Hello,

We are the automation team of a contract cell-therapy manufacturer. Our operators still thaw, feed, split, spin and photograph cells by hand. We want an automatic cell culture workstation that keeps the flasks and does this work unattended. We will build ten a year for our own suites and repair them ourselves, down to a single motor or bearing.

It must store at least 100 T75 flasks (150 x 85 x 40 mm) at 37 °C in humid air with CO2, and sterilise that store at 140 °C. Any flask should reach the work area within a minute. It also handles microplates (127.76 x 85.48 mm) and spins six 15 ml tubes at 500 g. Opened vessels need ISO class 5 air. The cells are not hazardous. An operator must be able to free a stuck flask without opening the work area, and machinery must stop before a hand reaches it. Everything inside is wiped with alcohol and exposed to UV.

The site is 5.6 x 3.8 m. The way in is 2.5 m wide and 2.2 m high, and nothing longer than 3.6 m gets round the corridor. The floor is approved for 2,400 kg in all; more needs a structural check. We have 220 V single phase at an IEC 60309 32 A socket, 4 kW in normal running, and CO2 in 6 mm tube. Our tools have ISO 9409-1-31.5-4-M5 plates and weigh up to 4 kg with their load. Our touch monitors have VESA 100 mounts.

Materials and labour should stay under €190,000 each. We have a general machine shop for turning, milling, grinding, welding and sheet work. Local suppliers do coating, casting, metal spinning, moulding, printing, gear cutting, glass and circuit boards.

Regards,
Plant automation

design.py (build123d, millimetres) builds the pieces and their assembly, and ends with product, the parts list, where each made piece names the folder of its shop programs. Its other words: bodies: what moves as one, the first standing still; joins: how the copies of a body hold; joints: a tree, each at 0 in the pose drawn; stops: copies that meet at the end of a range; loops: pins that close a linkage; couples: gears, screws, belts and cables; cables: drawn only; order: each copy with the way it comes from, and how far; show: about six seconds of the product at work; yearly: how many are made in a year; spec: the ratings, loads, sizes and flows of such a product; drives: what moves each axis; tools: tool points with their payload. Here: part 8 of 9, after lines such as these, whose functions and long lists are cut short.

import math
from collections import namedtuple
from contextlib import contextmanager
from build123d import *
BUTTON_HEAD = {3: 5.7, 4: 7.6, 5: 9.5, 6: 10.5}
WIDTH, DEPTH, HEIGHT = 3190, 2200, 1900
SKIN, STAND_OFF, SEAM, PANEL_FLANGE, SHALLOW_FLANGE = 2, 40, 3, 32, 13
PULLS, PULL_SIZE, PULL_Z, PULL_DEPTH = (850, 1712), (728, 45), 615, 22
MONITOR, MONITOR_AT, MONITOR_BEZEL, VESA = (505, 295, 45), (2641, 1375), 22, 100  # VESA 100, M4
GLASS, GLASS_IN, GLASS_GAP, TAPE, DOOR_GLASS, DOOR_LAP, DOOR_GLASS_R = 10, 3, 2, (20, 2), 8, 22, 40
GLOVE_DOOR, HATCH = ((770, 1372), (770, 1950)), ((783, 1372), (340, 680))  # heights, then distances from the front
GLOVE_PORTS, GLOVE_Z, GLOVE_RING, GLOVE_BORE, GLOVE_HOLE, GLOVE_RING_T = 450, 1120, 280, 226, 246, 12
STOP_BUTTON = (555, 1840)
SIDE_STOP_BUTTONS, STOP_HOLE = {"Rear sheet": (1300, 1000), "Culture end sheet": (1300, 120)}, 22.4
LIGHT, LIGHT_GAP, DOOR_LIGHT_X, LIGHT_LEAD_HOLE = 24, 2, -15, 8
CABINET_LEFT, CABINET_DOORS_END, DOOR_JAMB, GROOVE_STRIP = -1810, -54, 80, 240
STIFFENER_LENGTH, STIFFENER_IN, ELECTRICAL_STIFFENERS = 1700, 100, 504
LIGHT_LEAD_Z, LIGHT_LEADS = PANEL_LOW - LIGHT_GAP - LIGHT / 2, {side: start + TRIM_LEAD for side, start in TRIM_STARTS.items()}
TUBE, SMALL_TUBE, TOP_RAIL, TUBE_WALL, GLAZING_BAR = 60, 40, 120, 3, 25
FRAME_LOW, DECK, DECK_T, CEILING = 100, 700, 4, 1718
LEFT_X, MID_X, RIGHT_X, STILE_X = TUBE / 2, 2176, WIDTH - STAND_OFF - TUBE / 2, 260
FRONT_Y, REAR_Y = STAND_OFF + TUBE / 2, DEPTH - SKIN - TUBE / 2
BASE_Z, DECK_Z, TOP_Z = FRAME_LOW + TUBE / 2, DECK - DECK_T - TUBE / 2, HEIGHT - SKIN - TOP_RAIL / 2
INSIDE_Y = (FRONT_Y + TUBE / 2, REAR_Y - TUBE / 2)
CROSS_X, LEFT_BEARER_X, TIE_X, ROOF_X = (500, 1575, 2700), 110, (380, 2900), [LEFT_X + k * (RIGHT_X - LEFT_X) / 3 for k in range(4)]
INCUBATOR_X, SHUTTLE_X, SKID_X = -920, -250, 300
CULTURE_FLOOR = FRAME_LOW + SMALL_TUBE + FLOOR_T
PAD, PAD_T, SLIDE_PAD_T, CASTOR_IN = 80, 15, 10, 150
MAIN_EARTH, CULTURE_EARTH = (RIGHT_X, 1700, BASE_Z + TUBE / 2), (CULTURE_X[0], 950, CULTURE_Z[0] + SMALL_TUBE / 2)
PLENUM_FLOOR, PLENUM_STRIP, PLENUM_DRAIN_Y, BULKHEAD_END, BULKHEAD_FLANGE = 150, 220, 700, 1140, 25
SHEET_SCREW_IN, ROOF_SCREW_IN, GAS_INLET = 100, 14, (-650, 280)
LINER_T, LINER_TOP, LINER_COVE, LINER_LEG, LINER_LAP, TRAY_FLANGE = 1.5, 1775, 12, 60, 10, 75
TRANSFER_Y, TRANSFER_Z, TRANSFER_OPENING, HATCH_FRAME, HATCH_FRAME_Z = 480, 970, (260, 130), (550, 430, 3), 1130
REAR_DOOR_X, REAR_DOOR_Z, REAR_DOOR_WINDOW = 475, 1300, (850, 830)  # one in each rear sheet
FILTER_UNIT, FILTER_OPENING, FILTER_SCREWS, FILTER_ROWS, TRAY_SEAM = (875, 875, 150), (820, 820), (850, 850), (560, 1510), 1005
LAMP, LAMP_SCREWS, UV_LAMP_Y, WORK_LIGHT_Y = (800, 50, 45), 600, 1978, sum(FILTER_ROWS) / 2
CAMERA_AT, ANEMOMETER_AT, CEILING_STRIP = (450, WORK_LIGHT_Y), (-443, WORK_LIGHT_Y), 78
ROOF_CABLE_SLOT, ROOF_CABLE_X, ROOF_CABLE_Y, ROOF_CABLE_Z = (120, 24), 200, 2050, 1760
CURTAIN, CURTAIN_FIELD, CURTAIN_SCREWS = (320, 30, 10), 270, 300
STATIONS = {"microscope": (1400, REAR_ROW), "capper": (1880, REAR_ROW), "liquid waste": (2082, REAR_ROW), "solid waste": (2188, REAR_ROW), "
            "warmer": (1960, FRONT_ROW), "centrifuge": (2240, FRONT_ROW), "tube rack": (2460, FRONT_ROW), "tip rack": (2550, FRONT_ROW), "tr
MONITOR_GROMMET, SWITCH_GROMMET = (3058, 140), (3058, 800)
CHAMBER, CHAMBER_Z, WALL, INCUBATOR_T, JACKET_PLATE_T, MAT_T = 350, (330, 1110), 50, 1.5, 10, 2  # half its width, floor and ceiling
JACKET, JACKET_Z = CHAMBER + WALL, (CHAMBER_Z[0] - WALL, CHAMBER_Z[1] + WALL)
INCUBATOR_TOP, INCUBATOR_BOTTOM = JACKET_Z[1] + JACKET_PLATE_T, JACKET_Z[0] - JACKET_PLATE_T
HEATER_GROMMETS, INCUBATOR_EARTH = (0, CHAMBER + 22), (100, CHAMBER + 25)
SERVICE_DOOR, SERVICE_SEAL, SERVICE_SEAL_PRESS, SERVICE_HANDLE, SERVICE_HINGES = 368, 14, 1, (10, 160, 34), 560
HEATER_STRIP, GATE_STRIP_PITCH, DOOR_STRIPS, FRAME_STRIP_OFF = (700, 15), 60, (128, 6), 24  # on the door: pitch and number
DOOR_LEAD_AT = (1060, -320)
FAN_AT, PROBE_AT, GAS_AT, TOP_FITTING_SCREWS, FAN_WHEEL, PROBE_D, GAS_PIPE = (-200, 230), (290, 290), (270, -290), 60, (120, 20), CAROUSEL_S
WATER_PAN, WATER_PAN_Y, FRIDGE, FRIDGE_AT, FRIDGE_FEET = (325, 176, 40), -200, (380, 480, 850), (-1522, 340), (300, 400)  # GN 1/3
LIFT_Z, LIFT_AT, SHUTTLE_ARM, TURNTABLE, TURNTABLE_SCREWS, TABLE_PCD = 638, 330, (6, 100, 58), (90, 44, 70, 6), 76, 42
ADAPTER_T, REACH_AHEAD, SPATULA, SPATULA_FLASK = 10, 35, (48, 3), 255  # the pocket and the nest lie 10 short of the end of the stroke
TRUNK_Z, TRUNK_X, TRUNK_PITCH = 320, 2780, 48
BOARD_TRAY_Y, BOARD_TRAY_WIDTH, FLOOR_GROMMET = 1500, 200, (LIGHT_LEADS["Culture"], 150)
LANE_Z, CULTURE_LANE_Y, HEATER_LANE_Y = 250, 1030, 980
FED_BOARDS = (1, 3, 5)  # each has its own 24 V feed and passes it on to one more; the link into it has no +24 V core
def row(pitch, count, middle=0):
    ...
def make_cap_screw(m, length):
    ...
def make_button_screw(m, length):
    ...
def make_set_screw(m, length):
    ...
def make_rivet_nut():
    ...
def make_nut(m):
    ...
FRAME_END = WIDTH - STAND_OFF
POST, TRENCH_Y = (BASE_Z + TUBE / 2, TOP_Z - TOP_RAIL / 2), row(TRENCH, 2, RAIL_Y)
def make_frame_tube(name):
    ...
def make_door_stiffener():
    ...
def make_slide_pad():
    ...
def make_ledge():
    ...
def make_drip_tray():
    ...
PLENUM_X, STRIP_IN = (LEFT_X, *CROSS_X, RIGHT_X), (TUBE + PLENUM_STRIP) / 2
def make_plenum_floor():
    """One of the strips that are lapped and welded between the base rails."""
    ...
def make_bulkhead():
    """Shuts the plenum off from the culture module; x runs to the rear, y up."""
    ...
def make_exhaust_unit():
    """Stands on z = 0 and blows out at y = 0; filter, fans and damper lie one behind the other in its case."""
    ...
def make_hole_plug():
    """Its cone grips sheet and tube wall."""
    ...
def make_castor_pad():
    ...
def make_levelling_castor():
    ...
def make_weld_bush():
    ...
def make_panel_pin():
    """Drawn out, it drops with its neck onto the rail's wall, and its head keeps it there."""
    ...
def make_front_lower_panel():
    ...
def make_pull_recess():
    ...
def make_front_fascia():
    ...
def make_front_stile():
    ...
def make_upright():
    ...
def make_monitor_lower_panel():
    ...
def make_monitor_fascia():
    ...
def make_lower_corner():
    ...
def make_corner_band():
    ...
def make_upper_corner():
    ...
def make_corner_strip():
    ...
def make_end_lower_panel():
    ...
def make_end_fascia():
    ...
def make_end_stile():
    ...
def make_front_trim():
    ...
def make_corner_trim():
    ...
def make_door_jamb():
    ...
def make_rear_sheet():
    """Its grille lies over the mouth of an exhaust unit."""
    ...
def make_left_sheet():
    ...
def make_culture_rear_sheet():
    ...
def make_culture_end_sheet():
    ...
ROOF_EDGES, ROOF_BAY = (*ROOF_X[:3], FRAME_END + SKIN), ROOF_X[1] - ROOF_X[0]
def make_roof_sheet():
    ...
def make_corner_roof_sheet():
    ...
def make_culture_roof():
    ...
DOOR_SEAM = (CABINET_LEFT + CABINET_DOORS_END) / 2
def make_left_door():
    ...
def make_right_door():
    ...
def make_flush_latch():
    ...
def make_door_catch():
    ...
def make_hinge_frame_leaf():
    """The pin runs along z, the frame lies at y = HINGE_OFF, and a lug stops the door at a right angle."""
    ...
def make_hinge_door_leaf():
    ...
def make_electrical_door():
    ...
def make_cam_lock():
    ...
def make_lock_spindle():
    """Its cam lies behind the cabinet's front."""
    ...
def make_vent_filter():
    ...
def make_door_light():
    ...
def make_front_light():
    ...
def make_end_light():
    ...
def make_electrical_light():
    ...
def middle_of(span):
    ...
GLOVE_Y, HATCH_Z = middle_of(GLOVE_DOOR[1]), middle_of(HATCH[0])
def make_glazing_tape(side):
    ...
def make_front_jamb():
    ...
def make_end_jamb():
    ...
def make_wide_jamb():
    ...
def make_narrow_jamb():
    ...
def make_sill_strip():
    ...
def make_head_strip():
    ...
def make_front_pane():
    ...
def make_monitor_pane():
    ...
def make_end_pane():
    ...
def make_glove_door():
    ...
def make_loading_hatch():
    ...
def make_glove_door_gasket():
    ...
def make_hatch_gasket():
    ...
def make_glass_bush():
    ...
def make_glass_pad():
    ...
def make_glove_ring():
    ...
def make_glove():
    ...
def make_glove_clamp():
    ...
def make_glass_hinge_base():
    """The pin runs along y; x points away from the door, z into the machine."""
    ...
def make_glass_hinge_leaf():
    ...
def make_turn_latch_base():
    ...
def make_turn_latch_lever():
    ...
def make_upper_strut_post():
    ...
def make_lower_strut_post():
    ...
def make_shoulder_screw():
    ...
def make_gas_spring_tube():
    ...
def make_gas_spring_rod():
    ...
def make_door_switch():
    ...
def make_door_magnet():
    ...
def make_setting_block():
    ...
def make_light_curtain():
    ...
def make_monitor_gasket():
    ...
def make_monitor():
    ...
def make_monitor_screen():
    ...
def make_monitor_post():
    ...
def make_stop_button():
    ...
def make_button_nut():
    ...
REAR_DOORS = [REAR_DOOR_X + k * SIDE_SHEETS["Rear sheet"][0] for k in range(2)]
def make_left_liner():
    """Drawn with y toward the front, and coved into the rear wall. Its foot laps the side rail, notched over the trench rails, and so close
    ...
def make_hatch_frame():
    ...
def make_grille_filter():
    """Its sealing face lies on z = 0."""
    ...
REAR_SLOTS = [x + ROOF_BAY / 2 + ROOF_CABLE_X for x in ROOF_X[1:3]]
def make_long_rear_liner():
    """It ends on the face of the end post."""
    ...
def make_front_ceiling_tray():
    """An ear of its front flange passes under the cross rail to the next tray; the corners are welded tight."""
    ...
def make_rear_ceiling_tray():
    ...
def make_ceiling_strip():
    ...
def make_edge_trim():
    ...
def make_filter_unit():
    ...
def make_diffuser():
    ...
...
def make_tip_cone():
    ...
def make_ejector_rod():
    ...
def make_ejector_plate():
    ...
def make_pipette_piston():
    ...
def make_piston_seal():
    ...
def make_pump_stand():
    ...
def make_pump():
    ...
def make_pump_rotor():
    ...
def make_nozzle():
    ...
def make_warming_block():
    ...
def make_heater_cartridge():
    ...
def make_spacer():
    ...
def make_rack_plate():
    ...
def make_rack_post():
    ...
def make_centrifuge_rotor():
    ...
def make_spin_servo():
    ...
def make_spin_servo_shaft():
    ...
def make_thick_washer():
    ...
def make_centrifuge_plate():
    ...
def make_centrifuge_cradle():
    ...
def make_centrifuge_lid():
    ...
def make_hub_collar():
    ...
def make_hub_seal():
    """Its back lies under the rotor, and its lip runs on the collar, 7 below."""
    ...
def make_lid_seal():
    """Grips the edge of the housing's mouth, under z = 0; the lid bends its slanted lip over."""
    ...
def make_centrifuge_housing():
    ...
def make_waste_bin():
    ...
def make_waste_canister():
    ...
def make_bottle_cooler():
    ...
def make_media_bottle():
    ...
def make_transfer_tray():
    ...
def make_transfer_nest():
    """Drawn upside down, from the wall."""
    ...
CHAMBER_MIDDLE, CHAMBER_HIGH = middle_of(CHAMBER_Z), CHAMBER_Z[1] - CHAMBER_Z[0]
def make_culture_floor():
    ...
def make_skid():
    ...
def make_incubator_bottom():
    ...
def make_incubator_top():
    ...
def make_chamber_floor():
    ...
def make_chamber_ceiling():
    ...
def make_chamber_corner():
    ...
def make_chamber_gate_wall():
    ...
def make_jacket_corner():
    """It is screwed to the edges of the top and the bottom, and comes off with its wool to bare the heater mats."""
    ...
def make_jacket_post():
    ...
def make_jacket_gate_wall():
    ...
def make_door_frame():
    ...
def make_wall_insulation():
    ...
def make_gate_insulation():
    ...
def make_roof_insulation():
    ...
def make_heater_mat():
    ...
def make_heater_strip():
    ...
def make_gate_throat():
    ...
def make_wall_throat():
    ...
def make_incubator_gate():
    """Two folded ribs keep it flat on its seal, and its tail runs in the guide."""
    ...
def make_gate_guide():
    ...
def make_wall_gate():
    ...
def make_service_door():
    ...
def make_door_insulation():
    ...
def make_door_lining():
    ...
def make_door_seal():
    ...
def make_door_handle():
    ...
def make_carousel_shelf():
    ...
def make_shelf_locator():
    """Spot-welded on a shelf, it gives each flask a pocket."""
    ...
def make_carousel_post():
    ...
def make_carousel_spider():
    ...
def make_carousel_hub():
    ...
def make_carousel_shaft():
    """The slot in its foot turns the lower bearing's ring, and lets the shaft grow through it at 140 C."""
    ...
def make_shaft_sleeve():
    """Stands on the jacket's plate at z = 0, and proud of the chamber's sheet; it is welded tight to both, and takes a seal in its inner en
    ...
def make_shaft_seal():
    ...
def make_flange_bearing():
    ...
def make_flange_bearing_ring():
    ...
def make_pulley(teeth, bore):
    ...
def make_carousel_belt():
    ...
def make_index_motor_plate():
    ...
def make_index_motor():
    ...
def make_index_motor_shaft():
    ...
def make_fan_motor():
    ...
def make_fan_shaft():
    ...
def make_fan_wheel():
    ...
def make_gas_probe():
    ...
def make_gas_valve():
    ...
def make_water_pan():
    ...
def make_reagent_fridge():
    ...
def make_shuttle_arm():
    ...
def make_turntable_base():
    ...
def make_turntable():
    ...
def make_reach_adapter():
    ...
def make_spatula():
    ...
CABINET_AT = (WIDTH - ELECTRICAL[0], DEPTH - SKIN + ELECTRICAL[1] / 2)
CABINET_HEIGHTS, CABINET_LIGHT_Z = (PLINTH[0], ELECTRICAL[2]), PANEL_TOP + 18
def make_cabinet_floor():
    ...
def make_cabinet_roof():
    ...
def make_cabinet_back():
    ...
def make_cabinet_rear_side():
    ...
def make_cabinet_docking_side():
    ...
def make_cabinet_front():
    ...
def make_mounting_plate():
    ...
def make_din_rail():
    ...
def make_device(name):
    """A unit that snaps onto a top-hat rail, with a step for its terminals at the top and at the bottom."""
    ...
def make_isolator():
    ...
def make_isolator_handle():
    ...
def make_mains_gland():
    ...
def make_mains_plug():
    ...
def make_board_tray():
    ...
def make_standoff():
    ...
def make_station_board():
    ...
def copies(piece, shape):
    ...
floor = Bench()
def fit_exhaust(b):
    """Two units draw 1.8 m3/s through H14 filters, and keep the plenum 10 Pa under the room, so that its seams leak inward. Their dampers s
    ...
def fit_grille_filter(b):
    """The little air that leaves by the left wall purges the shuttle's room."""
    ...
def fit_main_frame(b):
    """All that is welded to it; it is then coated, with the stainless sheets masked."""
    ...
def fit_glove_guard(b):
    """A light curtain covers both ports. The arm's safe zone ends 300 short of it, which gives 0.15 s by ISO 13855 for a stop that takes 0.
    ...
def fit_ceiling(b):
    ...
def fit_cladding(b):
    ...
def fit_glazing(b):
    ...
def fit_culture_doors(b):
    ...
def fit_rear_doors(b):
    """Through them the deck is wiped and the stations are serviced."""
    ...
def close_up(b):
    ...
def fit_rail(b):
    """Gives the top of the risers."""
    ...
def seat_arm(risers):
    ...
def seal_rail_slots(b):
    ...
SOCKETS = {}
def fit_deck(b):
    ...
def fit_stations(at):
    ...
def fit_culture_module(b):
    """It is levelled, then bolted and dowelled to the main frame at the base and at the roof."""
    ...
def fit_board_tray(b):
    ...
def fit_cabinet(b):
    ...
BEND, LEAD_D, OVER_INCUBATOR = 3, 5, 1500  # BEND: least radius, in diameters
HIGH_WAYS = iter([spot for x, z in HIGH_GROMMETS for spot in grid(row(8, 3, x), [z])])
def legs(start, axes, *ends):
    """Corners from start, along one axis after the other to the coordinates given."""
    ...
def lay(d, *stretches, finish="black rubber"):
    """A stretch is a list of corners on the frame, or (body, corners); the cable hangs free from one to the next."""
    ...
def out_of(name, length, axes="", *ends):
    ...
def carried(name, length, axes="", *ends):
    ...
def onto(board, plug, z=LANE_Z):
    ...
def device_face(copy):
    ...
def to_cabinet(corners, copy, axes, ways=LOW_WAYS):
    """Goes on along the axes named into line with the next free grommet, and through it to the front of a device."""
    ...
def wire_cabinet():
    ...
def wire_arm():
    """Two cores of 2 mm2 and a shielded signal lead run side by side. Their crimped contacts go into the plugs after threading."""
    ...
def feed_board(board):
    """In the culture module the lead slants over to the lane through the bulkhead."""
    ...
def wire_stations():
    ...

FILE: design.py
def wire_culture_module():
    lay(LEAD_D, out_of("shuttle lift", 30, "x", SHUTTLE_X - 100) + onto(5, "motor 1", SOCKETS["shuttle lift"].point(0, 0, 30)[2]))
    lay(LEAD_D, out_of("wall gate", 80) + onto(6, "motor 3", SOCKETS["wall gate"].point()[2]))
    for name, plug in (("carousel", "motor 1"), ("incubator gate", "motor 2")):
        lay(LEAD_D, out_of(name, 30, "z", OVER_INCUBATOR) + onto(6, plug, OVER_INCUBATOR))
    for name in ("gas valve", "gas probe"):
        lay(LEAD_D, to_cabinet(out_of(name, 30, "zy", OVER_INCUBATOR, CULTURE_LANE_Y), "PLC-1", "zx"))
    left, right = ([(end, STAND_OFF + 13, CULTURE_FLOOR + 6) for end in row(88, 2, x)] for x in row(2 * STIFFENER_IN, 2, DOOR_SEAM))
    lay(4, [left[1], right[0]])  # the two door switches are in series
    lay(4, to_cabinet(legs(right[1], "xzy", right[1][0] + 40, 220, CULTURE_LANE_Y), "Safety relay-1", "zx"))
    arm, loop_x, hang = LIFT_Z - SHUTTLE_ARM[2], SHUTTLE_X + 100, LIFT_Z - 140
    table = legs(SOCKETS["shuttle reach"].point(0, 0, -LEAD_D / 2), "zxz", arm + SHUTTLE_ARM[0] + TURNTABLE[1] + TURNTABLE[3] + ADAPTER_T / 2, SHUTTLE_X, arm + 20)
    table[0][2] -= 5
    for plug, x, stretches in (("motor 2", loop_x, [carried("shuttle turn", 30, "xyz", loop_x, 760, hang)]),
                               ("motor 3", loop_x + 10, [("shuttle table", table), ("shuttle lift saddle", legs((SHUTTLE_X, TRANSFER_Y, arm), "zxyz", arm - 25, loop_x + 10, 760, hang))])):
        lay(LEAD_D, *stretches, legs((x, 930, hang), "z", arm) + onto(5, plug, arm))
    rear = TRANSFER_Y + CHAMBER + INCUBATOR_T + 7
    beside = legs((INCUBATOR_X - CHAMBER - 6, TRANSFER_Y + 15, CHAMBER_MIDDLE), "y", rear)
    for first, x, y in zip(([], beside), HEATER_GROMMETS, (rear, rear + 20)):
        lay(4, to_cabinet(first + legs((INCUBATOR_X - x, y, CHAMBER_MIDDLE), "y", HEATER_LANE_Y), "Heater relay-1", "zx"), finish="brown rubber")
    strip = (INCUBATOR_X - CHAMBER - FRAME_STRIP_OFF + HEATER_STRIP[1] / 2, TRANSFER_Y - CHAMBER + MAT_T, CHAMBER_MIDDLE + 40)
    lay(3, to_cabinet(legs(strip, "xyzyxy", beside[0][0], rear - 50, CHAMBER_MIDDLE + 8, rear + 10, INCUBATOR_X - HEATER_GROMMETS[1] - 4, HEATER_LANE_Y), "Terminal row-1", "zx"))
    lay(4, carried("gate heater", 250), to_cabinet(legs((INCUBATOR_X + JACKET, TRANSFER_Y + 200, OVER_INCUBATOR), "y", HEATER_LANE_Y), "Terminal row-1", "zx"))
    (height, along), face_y = DOOR_LEAD_AT, TRANSFER_Y - CHAMBER - STAND_OFF
    lay(4, ("service door", legs((INCUBATOR_X + along, face_y + PANEL_FLANGE - MAT_T, height), "yz", face_y - 16, INCUBATOR_TOP + 30)),
        to_cabinet(legs((INCUBATOR_X - JACKET + 30, face_y + 120, INCUBATOR_TOP + 160), "y", HEATER_LANE_Y), "Terminal row-1", "zx"))
    lay(4, to_cabinet(out_of("carousel home", 30, "xy", INCUBATOR_X + 130, CULTURE_LANE_Y), "PLC-1", "zx"))
    lay(6, to_cabinet(out_of("fan", 40, "y", CULTURE_LANE_Y), "Terminal row-1", "zx"))
    lay(7, to_cabinet(legs((FRIDGE_AT[0] + 100, FRIDGE_AT[1] + FRIDGE[1] / 2, 220), "y", CULTURE_LANE_Y), "Terminal row-1", "zx"))
    lay(6, legs((INCUBATOR_X + GAS_AT[0], TRANSFER_Y + GAS_AT[1] + 30, INCUBATOR_TOP + 14), "yz", GAS_INLET[1], HEIGHT), finish="blue plastic")  # CO2
    lay(4, legs((FLOOR_GROMMET[0], STAND_OFF - SKIN, LIGHT_LEAD_Z), "yz", FLOOR_GROMMET[1], 195) + onto(5, "load 1", 195))


def wire_body():
    lay(4, legs((LIGHT_LEADS["Front"], STAND_OFF - SKIN, LIGHT_LEAD_Z), "yxz", PLENUM_DRAIN_Y, CROSS_X[1] - STRIP_IN, LANE_Z) + onto(2, "load 1"))
    lay(4, legs((FRAME_END + SKIN, LIGHT_LEADS["End"], LIGHT_LEAD_Z), "xyzy", RIGHT_X - STRIP_IN, PLENUM_DRAIN_Y, LANE_Z, TRENCH_Y[1] + TUBE) + onto(1, "load 2"))
    plc = device_face("PLC-1")
    lay(4, legs((FRAME_END + SKIN, CABINET_AT[1], CABINET_LIGHT_Z + LIGHT / 2), "xyzx", TRUNK_X - 40, plc[1] + 30, plc[2], plc[0]))
    lay(4, [(FRAME_END + SKIN + LIGHT / 2, y, CABINET_LIGHT_Z + 4) for y in row(2 * SEAM, 2, DEPTH)])  # on to the upper end light
    lay(LEAD_D, to_cabinet(legs((WIDTH - 45, STOP_BUTTON[1], STOP_BUTTON[0]), "x", 3060), "Safety relay-1", "zx"))
    lay(7, to_cabinet(legs((MONITOR_AT[0] + 200, GLASS_IN + MONITOR[2], MONITOR_AT[1]), "yx", *MONITOR_GROMMET[::-1]), "Image computer-1", "zx"))
    x = WIDTH - GLASS_IN - GLASS - 6
    hatch, door = (x, middle_of(HATCH[1]) + 44, HATCH[0][0] - 7), (x, GLOVE_Y - 44, HATCH[0][0] - 7)
    lay(4, [hatch, door])  # the two door switches are in series
    lay(4, to_cabinet(legs((x - 7, door[1] + 20, door[2]), "xy", *SWITCH_GROMMET), "Safety relay-1", "zx"))
    for k, (x, y) in enumerate((MONITOR_GROMMET, SWITCH_GROMMET)):
        lay(4, to_cabinet(out_of(f"Light curtain-{k + 1}", GLOVE_Z - CURTAIN[0] / 2 - DECK - 16, "yx", y, x + 9), "Safety relay-1", "zx"))
    lay(4, to_cabinet(legs((PULLS[1], STAND_OFF + 24, DECK_Z - TUBE / 2 - 6), "y", CASTOR_IN), "Safety relay-1", "zx"))  # service panel
    height, along = SIDE_STOP_BUTTONS["Culture end sheet"]
    lay(4, to_cabinet(legs((CABINET_LEFT + 45, STAND_OFF + along, height), "xy", CABINET_LEFT + 70, CULTURE_LANE_Y), "Safety relay-1", "zx"))
    height, along = SIDE_STOP_BUTTONS["Rear sheet"]
    switches = [[(door - SERVICE_DOOR - 16, INSIDE_Y[1] + 8, z) for z in row(88, 2, REAR_DOOR_Z)] for door in REAR_DOORS]
    buttons = [(door - REAR_DOOR_X + along, REAR_Y - 5, height + 10) for door in REAR_DOORS]
    lay(4, legs(switches[0][1], "z", ROOF_CABLE_Z) + legs(buttons[0], "z", ROOF_CABLE_Z)[::-1])  # both rear door switches and the button between them are in series, behind the liner
    lay(4, legs((*buttons[0][:2], height - 10), "z", height - 100) + legs(switches[1][0], "z", height - 100)[::-1])
    lay(4, to_cabinet(legs(switches[1][1], "zxy", ROOF_CABLE_Z, REAR_SLOTS[0], ROOF_CABLE_Y + 50), "Safety relay-1", "x", HIGH_WAYS))
    lay(4, to_cabinet(legs(buttons[1], "z", ROOF_CABLE_Z), "Safety relay-1", "x", HIGH_WAYS))
    boss, lug = STAND_OFF - SKIN, BUTTON_HEAD[6] / 2
    for (x, y, z), up, axis, lane in ((MAIN_EARTH, boss, "x", 2940), (CULTURE_EARTH, boss, "y", CULTURE_LANE_Y),
                                      ((INCUBATOR_X + INCUBATOR_EARTH[0], TRANSFER_Y + INCUBATOR_EARTH[1], INCUBATOR_TOP), 0, "y", CULTURE_LANE_Y)):
        lay(LEAD_D, to_cabinet(legs((x - lug, y, z + up), "z" + axis, z + up + 40, lane), "Terminal row-1", "zx"), finish="yellow plastic")  # earth

    def riser(kind, bay, side, lane):
        """Leads from between the filter units pass beside the rear one."""
        x, top, box = ROOF_X[bay] + ROOF_BAY / 2, CEILING + 12, FILTER_UNIT[1] / 2 + 15
        start = {"fan": (x + 20 * side, FILTER_ROWS[1] + box, CEILING + LINER_T + 70), "UV": (x + 3 * side, UV_LAMP_Y, top), "light": (x + 3 * side, WORK_LIGHT_Y, top),
                 "camera": (x + CAMERA_AT[0], CAMERA_AT[1], top), "air": (x + ANEMOMETER_AT[0], ANEMOMETER_AT[1], top)}[kind]
        return legs(start, "zxy", ROOF_CABLE_Z, x + 465 * side, lane) if kind == "light" else legs(start, "zy", ROOF_CABLE_Z, lane)

    for x in ROOF_X[:3]:  # each rear filter unit feeds the one in front of it
        front, rear = (y + FILTER_UNIT[1] / 2 + 15 for y in FILTER_ROWS)
        lay(6, legs((x + ROOF_BAY / 2 + 40, rear, CEILING + 100), "xyx", x + ROOF_BAY / 2 + 460, front, x + ROOF_BAY / 2 + 40))
    for k in (1, 2):
        lay(6, to_cabinet(out_of(f"Exhaust unit-{k}", 40, "y", 1660 + 15 * k), "Circuit breaker-2", "zx"))
    feeds = (("fan", 2, "Circuit breaker-2"), ("UV", 2, "Contactor-3"), ("light", 2, "Terminal row-1"), ("camera", 0, "Image computer-1"), ("camera", 2, "Image computer-1"), ("air", 1, "PLC-1"))
    for k, ((kind, bay, device), lane) in enumerate(zip(feeds, row(16, 6, ROOF_CABLE_Y))):
        lay(6, to_cabinet(riser(kind, bay, 1, lane), device, "x", HIGH_WAYS))
        for bay in range(2 * (k < 3)):
            lay(6, riser(kind, bay, 1, lane) + riser(kind, bay + 1, -1, lane)[::-1])


# ---------------------------------------------------------------- the whole machine

fit_main_frame(floor)
fit_board_tray(floor)
RISERS = fit_rail(floor)
fit_stations(fit_deck(floor))
seal_rail_slots(floor)
seat_arm(RISERS)
fit_glove_guard(floor)
fit_grille_filter(floor)
fit_culture_module(floor)
fit_cabinet(floor)
fit_cladding(floor)
fit_ceiling(floor)
fit_glazing(floor)
fit_culture_doors(floor)
fit_rear_doors(floor)
fit_exhaust(floor)
close_up(floor)
for wiring in (wire_cabinet, wire_arm, wire_stations, wire_culture_module, wire_body):
    wiring()
for fed in FED_BOARDS[1:]:
    feed_board(fed)

AT_HATCH = {"J1": 45.8, "J2": 63.8, "J3": -55.8, "J4": -180, "J5": -82, "J6": -66.7}
OVER_HATCH = {**AT_HATCH, "J2": 62.8, "J3": -62.4, "J5": -89.5}
AT_NEST = {"J1": -140.2, "J2": 87.7, "J3": 4, "J4": -50.2, "J5": -91.1, "J6": 66.2}
OVER_NEST = {**AT_NEST, "J2": 84.8, "J3": 6.6}
BEFORE_NEST = {"J1": -153.4, "J2": 84.3, "J3": 17.7, "J4": -63.9, "J5": -95.4, "J6": 56.7}
CARRYING = {"J1": 0, "J2": 0, "J3": 20, "J4": -180, "J5": -70, "J6": -22.5}
TO_WASTE = {kind: STATIONS["pipette"][0] - STATIONS[f"{kind} waste"][0] for kind in ("liquid", "solid")}
SHOW = [
    {"light": True, "seconds": 0.5},
    {"move": {**CARRYING, "rail": -800, "carousel": 72, "incubator gate": 120, "wall gate": -300, "shuttle lift": 96, "tray": 300, "fan": 720}, "seconds": 2},
    {"move": {"rail": -1690, "shuttle reach": 290, "grip": 8, "tray": 0}, "seconds": 2},
    {"move": {"shuttle reach": 0, "stage x": 40, "stage y": -25, "focus": 3, "J1": 45.8}, "seconds": 1},
    {"move": {**OVER_HATCH, "shuttle lift": -232, "shuttle turn": 180}, "seconds": 1.5},
    {"move": {**AT_HATCH, "shuttle reach": 290}, "seconds": 1},
    {"move": {"grip": 5.5, "shuttle reach": 0}, "seconds": 1},
    {"move": {**OVER_HATCH, "grip": 8, "incubator gate": 0, "wall gate": 0, "centrifuge lid": -120}, "seconds": 1},
    {"move": {**CARRYING, "rail": -720, "stage x": -40, "stage y": 25, "centrifuge lid": 0}, "seconds": 2},
    {"move": {**BEFORE_NEST, "J2": 10, "centrifuge": 1080}, "seconds": 1.5},
    {"move": {**BEFORE_NEST, "pipette lift": 300, "plunger": 50}, "seconds": 1},
    {"move": {**OVER_NEST, "plunger": 0}, "seconds": 1},
    {"move": {**AT_NEST, "vessel grip": -2, "pipette lift": 0}, "seconds": 1},
    {"move": {"capper lift": 50, "pipette traverse": TO_WASTE["liquid"]}, "seconds": 1},
    {"move": {"cap grip": -4.5, "capper spin": -360, "pump 1": 720, "pump 2": 720, "pump 3": 720, "centrifuge": 2520, "pipette lift": 290}, "seconds": 1.5},
    {"move": {"plunger": 50}, "seconds": 0.5},
    {"move": {"pipette lift": 240}, "seconds": 0.5},
    {"move": {"pipette traverse": TO_WASTE["solid"]}, "seconds": 0.5},
    {"move": {"pipette lift": 290, "plunger": 54}, "seconds": 0.5},
]

if __name__ == "__main__":
    assembly = Compound(children=[
        *copies("Base rail", make_frame_tube("Base rail")),  # Base rail
        *copies("Base cross rail", make_frame_tube("Base cross rail")),  # Base cross rail
        *copies("Plain post", make_frame_tube("Plain post")),  # Plain post
        *copies("Corner post", make_frame_tube("Corner post")),  # Corner post
        *copies("End post", make_frame_tube("End post")),  # End post
        *copies("Trench leg", make_frame_tube("Trench leg")),  # Trench leg
        *copies("Trench tie", make_frame_tube("Trench tie")),  # Trench tie
        *copies("Side rail", make_frame_tube("Side rail")),  # Side rail
        *copies("Long deck rail", make_frame_tube("Long deck rail")),  # Long deck rail
        *copies("Short deck rail", make_frame_tube("Short deck rail")),  # Short deck rail
        *copies("Trench rail", make_frame_tube("Trench rail")),  # Trench rail
        *copies("Front deck bearer", make_frame_tube("Front deck bearer")),  # Front deck bearer
        *copies("Rear deck bearer", make_frame_tube("Rear deck bearer")),  # Rear deck bearer
        *copies("Stile post", make_frame_tube("Stile post")),  # Stile post
        *copies("Left liner", make_left_liner()),  # Left liner
        *copies("Hatch frame", make_hatch_frame()),  # Hatch frame
        *copies("Transfer nest", make_transfer_nest()),  # Transfer nest
        *copies("Dowel 4x10", make_dowel(4, 10)),  # Dowel 4x10
        *copies("Slide pad", make_slide_pad()),  # Slide pad
        *copies("Long rear liner", make_long_rear_liner()),  # Long rear liner
        *copies("Front glazing bar", make_frame_tube("Front glazing bar")),  # Front glazing bar
        *copies("End glazing bar", make_frame_tube("End glazing bar")),  # End glazing bar
        *copies("Top rail", make_frame_tube("Top rail")),  # Top rail
        *copies("Top cross rail", make_frame_tube("Top cross rail")),  # Top cross rail
        *copies("Door frame", make_door_frame()),  # Door frame
        *copies("Ledge", make_ledge()),  # Ledge
        *copies("Castor pad", make_castor_pad()),  # Castor pad
        *copies("Front trim", make_front_trim()),  # Front trim
        *copies("Corner trim", make_corner_trim()),  # Corner trim
        *copies("Sill strip", make_sill_strip()),  # Sill strip
        *copies("Head strip", make_head_strip()),  # Head strip
        *copies("Front jamb", make_front_jamb()),  # Front jamb
        *copies("Wide jamb", make_wide_jamb()),  # Wide jamb
        *copies("Narrow jamb", make_narrow_jamb()),  # Narrow jamb
        *copies("End jamb", make_end_jamb()),  # End jamb
        *copies("Monitor post", make_monitor_post()),  # Monitor post
        *copies("Front ceiling tray", make_front_ceiling_tray()),  # Front ceiling tray
        *copies("Rear ceiling tray", make_rear_ceiling_tray()),  # Rear ceiling tray
        *copies("Ceiling strip", make_ceiling_strip()),  # Ceiling strip
        *copies("Weld bush", make_weld_bush()),  # Weld bush
        *copies("Button screw M6x10", make_button_screw(6, 10)),  # Button screw M6x10
        *copies("Levelling castor", make_levelling_castor()),  # Levelling castor
        *copies("Drip tray", make_drip_tray()),  # Drip tray
        *copies("Plenum floor", make_plenum_floor()),  # Plenum floor
        *copies("Bulkhead", make_bulkhead()),  # Bulkhead
        *copies("Exhaust unit", make_exhaust_unit()),  # Exhaust unit
        *copies("Grille filter", make_grille_filter()),  # Grille filter
        *copies("Rivet nut", make_rivet_nut()),  # Rivet nut
        *copies("Board tray", make_board_tray()),  # Board tray
        *copies("Standoff", make_standoff()),  # Standoff
        *copies("Station board", make_station_board()),  # Station board
        *copies("Cap screw M3x8", make_cap_screw(3, 8)),  # Cap screw M3x8
        *copies("Button screw M5x12", make_button_screw(5, 12)),  # Button screw M5x12
        *copies("Thick washer", make_thick_washer()),  # Thick washer
        *copies("Rail bed", make_rail_bed()),  # Rail bed
        *copies("Dowel 6x24", make_dowel(6, 24)),  # Dowel 6x24
        *copies("Track rail", make_track_rail()),  # Track rail
        *copies("Cap screw M5x20", make_cap_screw(5, 20)),  # Cap screw M5x20
        *copies("Limit sensor", make_limit_sensor()),  # Limit sensor
        *copies("Track block", make_track_block()),  # Track block
        *copies("Carriage", make_carriage()),  # Carriage
        *copies("Nut housing", make_nut_housing()),  # Nut housing
        *copies("Cap screw M8x20", make_cap_screw(8, 20)),  # Cap screw M8x20
        *copies("Riser", make_riser()),  # Riser
        *copies("Cap screw M6x20", make_cap_screw(6, 20)),  # Cap screw M6x20
        *copies("Cap screw M5x25", make_cap_screw(5, 25)),  # Cap screw M5x25
        *copies("Chain trough", make_chain_trough()),  # Chain trough
        *copies("Button screw M4x10", make_button_screw(4, 10)),  # Button screw M4x10
        *copies("Chain bracket", make_chain_bracket()),  # Chain bracket
        *copies("Chain end", make_chain_end()),  # Chain end
        *copies("Cap screw M4x25", make_cap_screw(4, 25)),  # Cap screw M4x25
        *copies("Cap screw M4x20", make_cap_screw(4, 20)),  # Cap screw M4x20
        *copies("Ball screw", make_ball_screw()),  # Ball screw
        *copies("Ball nut", make_ball_nut()),  # Ball nut
        *copies("Cap screw M8x30", make_cap_screw(8, 30)),  # Cap screw M8x30
        *copies("End block", make_end_block()),  # End block
        *copies("Buffer", make_buffer()),  # Buffer
        *copies("End bearing outer", make_end_bearing_outer()),  # End bearing outer
        *copies("End bearing inner", make_end_bearing_inner()),  # End bearing inner
        *copies("Lock nut", make_lock_nut()),  # Lock nut
        *copies("Bearing cap", make_bearing_cap()),  # Bearing cap
        *copies("Cap screw M5x16", make_cap_screw(5, 16)),  # Cap screw M5x16
        *copies("Coupling", make_coupling()),  # Coupling
        *copies("Motor block", make_motor_block()),  # Motor block
        *copies("Rail servo", make_rail_servo()),  # Rail servo
        *copies("Rail servo shaft", make_rail_servo_shaft()),  # Rail servo shaft
        *copies("Deck plate 1", make_deck_plate(1)),  # Deck plate 1
        *copies("Deck plate 2", make_deck_plate(2)),  # Deck plate 2
        *copies("Deck plate 3", make_deck_plate(3)),  # Deck plate 3
        *copies("Deck plate 4", make_deck_plate(4)),  # Deck plate 4
        *copies("Deck sealant", make_deck_sealant()),  # Deck sealant
        *copies("Rail cover", make_rail_cover()),  # Rail cover
        *copies("Grommet", make_grommet()),  # Grommet
        *copies("Flask", make_flask()),  # Flask
        *copies("Flask cap", make_flask_cap()),  # Flask cap
        *copies("Microscope base", make_microscope_base()),  # Microscope base
        *copies("Column", make_column()),  # Column
        *copies("Slide base 60", make_slide_base(60)),  # Slide base 60
        *copies("Guide rail 60", make_guide_rail(60)),  # Guide rail 60
        *copies("Guide block", make_guide_block()),  # Guide block
        *copies("Slide saddle", make_slide_saddle()),  # Slide saddle
        *copies("Lead nut 2", make_lead_nut(2)),  # Lead nut 2
        *copies("Slide motor 2", make_slide_motor(2)),  # Slide motor 2
        *copies("Lead screw 60", make_lead_screw(60)),  # Lead screw 60
        *copies("Slide end plate", make_slide_end_plate()),  # Slide end plate
        *copies("Cap screw M4x16", make_cap_screw(4, 16)),  # Cap screw M4x16
        *copies("Tail bush", make_tail_bush()),  # Tail bush
        *copies("Optics bracket", make_optics_bracket()),  # Optics bracket
        *copies("Optical tube", make_optical_tube()),  # Optical tube
        *copies("Lamp bracket", make_lamp_bracket()),  # Lamp bracket
        *copies("Illuminator", make_illuminator()),  # Illuminator
        *copies("Stage riser", make_stage_riser()),  # Stage riser
        *copies("Slide base 120", make_slide_base(120)),  # Slide base 120
        *copies("Guide rail 120", make_guide_rail(120)),  # Guide rail 120
        *copies("Lead screw 120", make_lead_screw(120)),  # Lead screw 120
        *copies("Microscope stage", make_microscope_stage()),  # Microscope stage
        *copies("Capper case", make_capper_case()),  # Capper case
        *copies("Capper head", make_capper_head()),  # Capper head
        *copies("Capper pinion", make_gripper_pinion()),  # Capper pinion
        *copies("Capper jaw", make_capper_jaw()),  # Capper jaw
        *copies("Cap finger", make_cap_finger()),  # Cap finger
        *copies("Jaw pad", make_jaw_pad()),  # Jaw pad
        *copies("Gripper", make_gripper()),  # Gripper
        *copies("Gripper pinion", make_gripper_pinion()),  # Gripper pinion
        *copies("Gripper jaw", make_gripper_jaw()),  # Gripper jaw
        *copies("Clamp finger", make_clamp_finger()),  # Clamp finger
        *copies("Flask nest", make_flask_nest()),  # Flask nest
        *copies("Slide base 300", make_slide_base(300)),  # Slide base 300
        *copies("Guide rail 300", make_guide_rail(300)),  # Guide rail 300
        *copies("Lead nut 8", make_lead_nut(8)),  # Lead nut 8
        *copies("Slide motor 8", make_slide_motor(8)),  # Slide motor 8
        *copies("Lead screw 300", make_lead_screw(300)),  # Lead screw 300
        *copies("Head plate", make_head_plate()),  # Head plate
        *copies("Barrel bracket", make_barrel_bracket()),  # Barrel bracket
        *copies("Pipette barrel", make_pipette_barrel()),  # Pipette barrel
        *copies("Piston seal", make_piston_seal()),  # Piston seal

        *copies("Tip cone", make_tip_cone()),  # Tip cone
        *copies("Pipette piston", make_pipette_piston()),  # Pipette piston
        *copies("Piston bracket", make_piston_bracket()),  # Piston bracket
        *copies("Ejector rod", make_ejector_rod()),  # Ejector rod
        *copies("Ejector plate", make_ejector_plate()),  # Ejector plate
        *copies("Pipette tip", make_pipette_tip()),  # Pipette tip
        *copies("Pump stand", make_pump_stand()),  # Pump stand
        *copies("Nozzle", make_nozzle()),  # Nozzle
        *copies("Pump", make_pump()),  # Pump
        *copies("Pump rotor", make_pump_rotor()),  # Pump rotor
        *copies("Bottle cooler", make_bottle_cooler()),  # Bottle cooler
        *copies("Media bottle", make_media_bottle()),  # Media bottle
        *copies("Waste bin", make_waste_bin()),  # Waste bin
        *copies("Waste canister", make_waste_canister()),  # Waste canister
        *copies("Spacer", make_spacer()),  # Spacer
        *copies("Warming block", make_warming_block()),  # Warming block
        *copies("Heater cartridge", make_heater_cartridge()),  # Heater cartridge
        *copies("Set screw M6x5", make_set_screw(6, 5)),  # Set screw M6x5
        *copies("Cap screw M5x50", make_cap_screw(5, 50)),  # Cap screw M5x50
        *copies("Centrifuge plate", make_centrifuge_plate()),  # Centrifuge plate
        *copies("Spin servo", make_spin_servo()),  # Spin servo
        *copies("Spin servo shaft", make_spin_servo_shaft()),  # Spin servo shaft
        *copies("Centrifuge cradle", make_centrifuge_cradle()),  # Centrifuge cradle
        *copies("Centrifuge rotor", make_centrifuge_rotor()),  # Centrifuge rotor
        *copies("Centrifuge housing", make_centrifuge_housing()),  # Centrifuge housing
        *copies("Hub collar", make_hub_collar()),  # Hub collar
        *copies("Hub seal", make_hub_seal()),  # Hub seal
        *copies("Lid seal", make_lid_seal()),  # Lid seal
        *copies("Sample tube", make_sample_tube()),  # Sample tube
        *copies("Centrifuge lid", make_centrifuge_lid()),  # Centrifuge lid
        *copies("Rack post", make_rack_post()),  # Rack post
        *copies("Rack plate", make_rack_plate()),  # Rack plate
        *copies("Transfer tray", make_transfer_tray()),  # Transfer tray
        *copies("Slot lip", make_slot_lip()),  # Slot lip
        *copies("Arm base", make_arm_base()),  # Arm base
        *copies("Reducer housing 32", make_reducer_housing(32)),  # Reducer housing 32
        *copies("Reducer output 32", make_reducer_output(32)),  # Reducer output 32
        *copies("Wave generator 32", make_wave_generator(32)),  # Wave generator 32
        *copies("Rotor shaft 32", make_rotor_shaft(32)),  # Rotor shaft 32
        *copies("Rotor 32", make_rotor(32)),  # Rotor 32
        *copies("Joint case 32", make_joint_case(32)),  # Joint case 32
        *copies("Tail bearing outer 20", make_tail_bearing_outer(20)),  # Tail bearing outer 20
        *copies("Tail bearing inner 20", make_tail_bearing_inner(20)),  # Tail bearing inner 20
        *copies("Stator 32", make_stator(32)),  # Stator 32
        *copies("Brake 20", make_brake(20)),  # Brake 20
        *copies("Brake disc 20", make_brake_disc(20)),  # Brake disc 20
        *copies("Encoder ring 20", make_encoder_ring(20)),  # Encoder ring 20
        *copies("Joint drive 20", make_joint_drive(20)),  # Joint drive 20
        *copies("Cap screw M3x25", make_cap_screw(3, 25)),  # Cap screw M3x25
        *copies("Cable liner 32", make_cable_liner(32)),  # Cable liner 32
        *copies("Joint seal 32", make_joint_seal(32)),  # Joint seal 32
        *copies("Shoulder foot", make_shoulder_foot()),  # Shoulder foot
        *copies("Shoulder ring", make_shoulder_ring()),  # Shoulder ring
        *copies("Shoulder hood", make_shoulder_hood()),  # Shoulder hood
        *copies("Hood insert", make_hood_insert()),  # Hood insert
        *copies("Cap screw M3x20", make_cap_screw(3, 20)),  # Cap screw M3x20
        *copies("Upper arm", make_upper_arm()),  # Upper arm
        *copies("Elbow foot", make_elbow_foot()),  # Elbow foot
        *copies("Elbow ring", make_elbow_ring()),  # Elbow ring
        *copies("Reducer housing 20", make_reducer_housing(20)),  # Reducer housing 20
        *copies("Reducer output 20", make_reducer_output(20)),  # Reducer output 20
        *copies("Wave generator 20", make_wave_generator(20)),  # Wave generator 20
        *copies("Rotor shaft 20", make_rotor_shaft(20)),  # Rotor shaft 20
        *copies("Rotor 20", make_rotor(20)),  # Rotor 20
        *copies("Joint case 20", make_joint_case(20)),  # Joint case 20
        *copies("Stator 20", make_stator(20)),  # Stator 20
        *copies("Cable liner 20", make_cable_liner(20)),  # Cable liner 20
        *copies("Joint seal 20", make_joint_seal(20)),  # Joint seal 20
        *copies("Reducer housing 14", make_reducer_housing(14)),  # Reducer housing 14
        *copies("Reducer output 14", make_reducer_output(14)),  # Reducer output 14
        *copies("Wave generator 14", make_wave_generator(14)),  # Wave generator 14
        *copies("Rotor shaft 14", make_rotor_shaft(14)),  # Rotor shaft 14
        *copies("Cap screw M3x16", make_cap_screw(3, 16)),  # Cap screw M3x16
        *copies("Rotor 14", make_rotor(14)),  # Rotor 14
        *copies("Joint case 14", make_joint_case(14)),  # Joint case 14
        *copies("Tail bearing outer 12", make_tail_bearing_outer(12)),  # Tail bearing outer 12
        *copies("Tail bearing inner 12", make_tail_bearing_inner(12)),  # Tail bearing inner 12
        *copies("Stator 14", make_stator(14)),  # Stator 14
        *copies("Brake 12", make_brake(12)),  # Brake 12
        *copies("Brake disc 12", make_brake_disc(12)),  # Brake disc 12
        *copies("Encoder ring 12", make_encoder_ring(12)),  # Encoder ring 12
        *copies("Joint drive 12", make_joint_drive(12)),  # Joint drive 12
        *copies("Cable liner 14", make_cable_liner(14)),  # Cable liner 14
        *copies("Joint seal 14", make_joint_seal(14)),  # Joint seal 14
        *copies("Elbow hood", make_elbow_hood()),  # Elbow hood
        *copies("Upper arm cover", make_upper_arm_cover()),  # Upper arm cover
        *copies("Forearm foot", make_forearm_foot()),  # Forearm foot
        *copies("Forearm ring", make_forearm_ring()),  # Forearm ring
        *copies("Forearm hood", make_forearm_hood()),  # Forearm hood
        *copies("Forearm cap", make_forearm_cap()),  # Forearm cap
        *copies("Wrist foot", make_wrist_foot()),  # Wrist foot
        *copies("Wrist ring", make_wrist_ring()),  # Wrist ring
        *copies("Wrist hood", make_wrist_hood()),  # Wrist hood
        *copies("Wrist hub", make_wrist_hub()),  # Wrist hub
        *copies("Tool flange", make_tool_flange()),  # Tool flange
        *copies("Finger", make_finger()),  # Finger
        *copies("Arm plate", make_arm_plate()),  # Arm plate
        *copies("Base seal", make_base_seal()),  # Base seal
        *copies("Light curtain", make_light_curtain()),  # Light curtain
        *copies("Edge trim", make_edge_trim()),  # Edge trim
        *copies("Filter unit", make_filter_unit()),  # Filter unit
        *copies("Diffuser", make_diffuser()),  # Diffuser
        *copies("UV lamp", make_uv_lamp()),  # UV lamp
        *copies("Work light", make_work_light()),  # Work light
        *copies("Camera", make_camera()),  # Camera
        *copies("Anemometer", make_anemometer()),  # Anemometer
        *copies("Wall throat", make_wall_throat()),  # Wall throat
        *copies("Wall gate", make_wall_gate()),  # Wall gate
        *copies("Culture rail", make_frame_tube("Culture rail")),  # Culture rail
        *copies("Culture cross rail", make_frame_tube("Culture cross rail")),  # Culture cross rail
        *copies("Culture post", make_frame_tube("Culture post")),  # Culture post
        *copies("Shuttle column", make_frame_tube("Shuttle column")),  # Shuttle column
        *copies("Culture floor", make_culture_floor()),  # Culture floor
        *copies("Door jamb", make_door_jamb()),  # Door jamb
        *copies("Slide base 660", make_slide_base(660)),  # Slide base 660
        *copies("Guide rail 660", make_guide_rail(660)),  # Guide rail 660
        *copies("Lead screw 660", make_lead_screw(660)),  # Lead screw 660
        *copies("Shuttle arm", make_shuttle_arm()),  # Shuttle arm
        *copies("Turntable base", make_turntable_base()),  # Turntable base
        *copies("Turntable", make_turntable()),  # Turntable
        *copies("Reach adapter", make_reach_adapter()),  # Reach adapter
        *copies("Spatula", make_spatula()),  # Spatula
        *copies("Incubator bottom", make_incubator_bottom()),  # Incubator bottom
        *copies("Skid", make_skid()),  # Skid
        *copies("Roof insulation", make_roof_insulation()),  # Roof insulation
        *copies("Shaft sleeve", make_shaft_sleeve()),  # Shaft sleeve
        *copies("Shaft seal", make_shaft_seal()),  # Shaft seal
        *copies("Chamber corner", make_chamber_corner()),  # Chamber corner
        *copies("Chamber gate wall", make_chamber_gate_wall()),  # Chamber gate wall
        *copies("Chamber floor", make_chamber_floor()),  # Chamber floor
        *copies("Chamber ceiling", make_chamber_ceiling()),  # Chamber ceiling
        *copies("Heater mat", make_heater_mat()),  # Heater mat
        *copies("Heater strip", make_heater_strip()),  # Heater strip
        *copies("Jacket post", make_jacket_post()),  # Jacket post
        *copies("Jacket gate wall", make_jacket_gate_wall()),  # Jacket gate wall
        *copies("Gate guide", make_gate_guide()),  # Gate guide
        *copies("Gate insulation", make_gate_insulation()),  # Gate insulation
        *copies("Incubator top", make_incubator_top()),  # Incubator top
        *copies("Gate throat", make_gate_throat()),  # Gate throat
        *copies("Jacket corner", make_jacket_corner()),  # Jacket corner
        *copies("Wall insulation", make_wall_insulation()),  # Wall insulation
        *copies("Fan motor", make_fan_motor()),  # Fan motor
        *copies("Fan shaft", make_fan_shaft()),  # Fan shaft
        *copies("Fan wheel", make_fan_wheel()),  # Fan wheel
        *copies("Gas probe", make_gas_probe()),  # Gas probe
        *copies("Gas valve", make_gas_valve()),  # Gas valve
        *copies("Water pan", make_water_pan()),  # Water pan
        *copies("Carousel post", make_carousel_post()),  # Carousel post
        *copies("Carousel shelf", make_carousel_shelf()),  # Carousel shelf
        *copies("Shelf locator", make_shelf_locator()),  # Shelf locator
        *copies("Carousel spider", make_carousel_spider()),  # Carousel spider
        *copies("Carousel hub", make_carousel_hub()),  # Carousel hub
        *copies("Carousel shaft", make_carousel_shaft()),  # Carousel shaft
        *copies("Flange bearing", make_flange_bearing()),  # Flange bearing
        *copies("Flange bearing ring", make_flange_bearing_ring()),  # Flange bearing ring
        *copies("Cap screw M10x25", make_cap_screw(10, 25)),  # Cap screw M10x25
        *copies("Index motor plate", make_index_motor_plate()),  # Index motor plate
        *copies("Pulley 15x12", make_pulley(15, 12)),  # Pulley 15x12
        *copies("Pulley 60x25", make_pulley(60, 25)),  # Pulley 60x25
        *copies("Carousel belt", make_carousel_belt()),  # Carousel belt
        *copies("Index motor", make_index_motor()),  # Index motor
        *copies("Index motor shaft", make_index_motor_shaft()),  # Index motor shaft
        *copies("Incubator gate", make_incubator_gate()),  # Incubator gate
        *copies("Service door", make_service_door()),  # Service door
        *copies("Door handle", make_door_handle()),  # Door handle
        *copies("Door insulation", make_door_insulation()),  # Door insulation
        *copies("Door lining", make_door_lining()),  # Door lining
        *copies("Door seal", make_door_seal()),  # Door seal
        *copies("Hinge frame leaf", make_hinge_frame_leaf()),  # Hinge frame leaf
        *copies("Hinge door leaf", make_hinge_door_leaf()),  # Hinge door leaf
        *copies("Nut M8", make_nut(8)),  # Nut M8
        *copies("Reagent fridge", make_reagent_fridge()),  # Reagent fridge
        *copies("Cabinet floor", make_cabinet_floor()),  # Cabinet floor
        *copies("Cabinet back", make_cabinet_back()),  # Cabinet back
        *copies("Cabinet docking side", make_cabinet_docking_side()),  # Cabinet docking side
        *copies("Cabinet rear side", make_cabinet_rear_side()),  # Cabinet rear side
        *copies("Cabinet roof", make_cabinet_roof()),  # Cabinet roof
        *copies("Mounting plate", make_mounting_plate()),  # Mounting plate
        *copies("Cabinet front", make_cabinet_front()),  # Cabinet front
        *copies("Mains gland", make_mains_gland()),  # Mains gland
        *copies("DIN rail", make_din_rail()),  # DIN rail
        *copies("Mains filter", make_device("Mains filter")),  # Mains filter
        *copies("Circuit breaker", make_device("Circuit breaker")),  # Circuit breaker
        *copies("Contactor", make_device("Contactor")),  # Contactor
        *copies("Heater relay", make_device("Heater relay")),  # Heater relay
        *copies("Image computer", make_device("Image computer")),  # Image computer
        *copies("PLC", make_device("PLC")),  # PLC
        *copies("Safety relay", make_device("Safety relay")),  # Safety relay
        *copies("Control supply", make_device("Control supply")),  # Control supply
        *copies("Arm supply", make_device("Arm supply")),  # Arm supply
        *copies("Terminal row", make_device("Terminal row")),  # Terminal row
        *copies("Arm breaker", make_device("Arm breaker")),  # Arm breaker
        *copies("Servo amplifier", make_device("Servo amplifier")),  # Servo amplifier
        *copies("Arm controller", make_device("Arm controller")),  # Arm controller
        *copies("Isolator", make_isolator()),  # Isolator
        *copies("Isolator handle", make_isolator_handle()),  # Isolator handle
        *copies("Mains plug", make_mains_plug()),  # Mains plug
        *copies("Door catch", make_door_catch()),  # Door catch
        *copies("Electrical door", make_electrical_door()),  # Electrical door
        *copies("Door stiffener", make_door_stiffener()),  # Door stiffener
        *copies("Cam lock", make_cam_lock()),  # Cam lock
        *copies("Lock spindle", make_lock_spindle()),  # Lock spindle
        *copies("Flush latch", make_flush_latch()),  # Flush latch
        *copies("Vent filter", make_vent_filter()),  # Vent filter
        *copies("Electrical light", make_electrical_light()),  # Electrical light
        *copies("Door switch", make_door_switch()),  # Door switch
        *copies("Front lower panel", make_front_lower_panel()),  # Front lower panel
        *copies("Panel pin", make_panel_pin()),  # Panel pin
        *copies("Corner strip", make_corner_strip()),  # Corner strip
        *copies("Pull recess", make_pull_recess()),  # Pull recess
        *copies("Door magnet", make_door_magnet()),  # Door magnet
        *copies("Front fascia", make_front_fascia()),  # Front fascia
        *copies("Front stile", make_front_stile()),  # Front stile
        *copies("Hole plug", make_hole_plug()),  # Hole plug
        *copies("Monitor lower panel", make_monitor_lower_panel()),  # Monitor lower panel
        *copies("Monitor fascia", make_monitor_fascia()),  # Monitor fascia
        *copies("Upright", make_upright()),  # Upright
        *copies("Lower corner", make_lower_corner()),  # Lower corner
        *copies("Corner band", make_corner_band()),  # Corner band
        *copies("Upper corner", make_upper_corner()),  # Upper corner
        *copies("End lower panel", make_end_lower_panel()),  # End lower panel
        *copies("End fascia", make_end_fascia()),  # End fascia
        *copies("End stile", make_end_stile()),  # End stile
        *copies("Stop button", make_stop_button()),  # Stop button
        *copies("Button nut", make_button_nut()),  # Button nut
        *copies("Monitor", make_monitor()),  # Monitor
        *copies("Monitor screen", make_monitor_screen()),  # Monitor screen
        *copies("Monitor gasket", make_monitor_gasket()),  # Monitor gasket
        *copies("Setting block", make_setting_block()),  # Setting block
        *copies("End glazing tape", make_glazing_tape("End")),  # End glazing tape
        *copies("End pane", make_end_pane()),  # End pane
        *copies("Glove door gasket", make_glove_door_gasket()),  # Glove door gasket
        *copies("Glove door", make_glove_door()),  # Glove door
        *copies("Glass pad", make_glass_pad()),  # Glass pad
        *copies("Glass hinge base", make_glass_hinge_base()),  # Glass hinge base
        *copies("Glass hinge leaf", make_glass_hinge_leaf()),  # Glass hinge leaf
        *copies("Glass bush", make_glass_bush()),  # Glass bush
        *copies("Hatch gasket", make_hatch_gasket()),  # Hatch gasket
        *copies("Loading hatch", make_loading_hatch()),  # Loading hatch
        *copies("Turn latch base", make_turn_latch_base()),  # Turn latch base
        *copies("Turn latch lever", make_turn_latch_lever()),  # Turn latch lever

        *copies("Glove ring", make_glove_ring()),  # Glove ring
        *copies("Glove", make_glove()),  # Glove
        *copies("Glove clamp", make_glove_clamp()),  # Glove clamp
        *copies("Upper strut post", make_upper_strut_post()),  # Upper strut post
        *copies("Lower strut post", make_lower_strut_post()),  # Lower strut post
        *copies("Gas spring tube", make_gas_spring_tube()),  # Gas spring tube
        *copies("Gas spring rod", make_gas_spring_rod()),  # Gas spring rod
        *copies("Shoulder screw", make_shoulder_screw()),  # Shoulder screw
        *copies("Monitor pane", make_monitor_pane()),  # Monitor pane
        *copies("Front glazing tape", make_glazing_tape("Front")),  # Front glazing tape
        *copies("Front pane", make_front_pane()),  # Front pane
        *copies("Left door", make_left_door()),  # Left door
        *copies("Right door", make_right_door()),  # Right door
        *copies("Rear sheet", make_rear_sheet()),  # Rear sheet
        *copies("Culture rear sheet", make_culture_rear_sheet()),  # Culture rear sheet
        *copies("Left sheet", make_left_sheet()),  # Left sheet
        *copies("Culture end sheet", make_culture_end_sheet()),  # Culture end sheet
        *copies("Roof sheet", make_roof_sheet()),  # Roof sheet
        *copies("Corner roof sheet", make_corner_roof_sheet()),  # Corner roof sheet
        *copies("Culture roof", make_culture_roof()),  # Culture roof
        *copies("Door light", make_door_light()),  # Door light
        *copies("Front light", make_front_light()),  # Front light
        *copies("End light", make_end_light()),  # End light
    ])

product = {
    "name": "Automatic cell culture workstation",
    "yearly": 10,
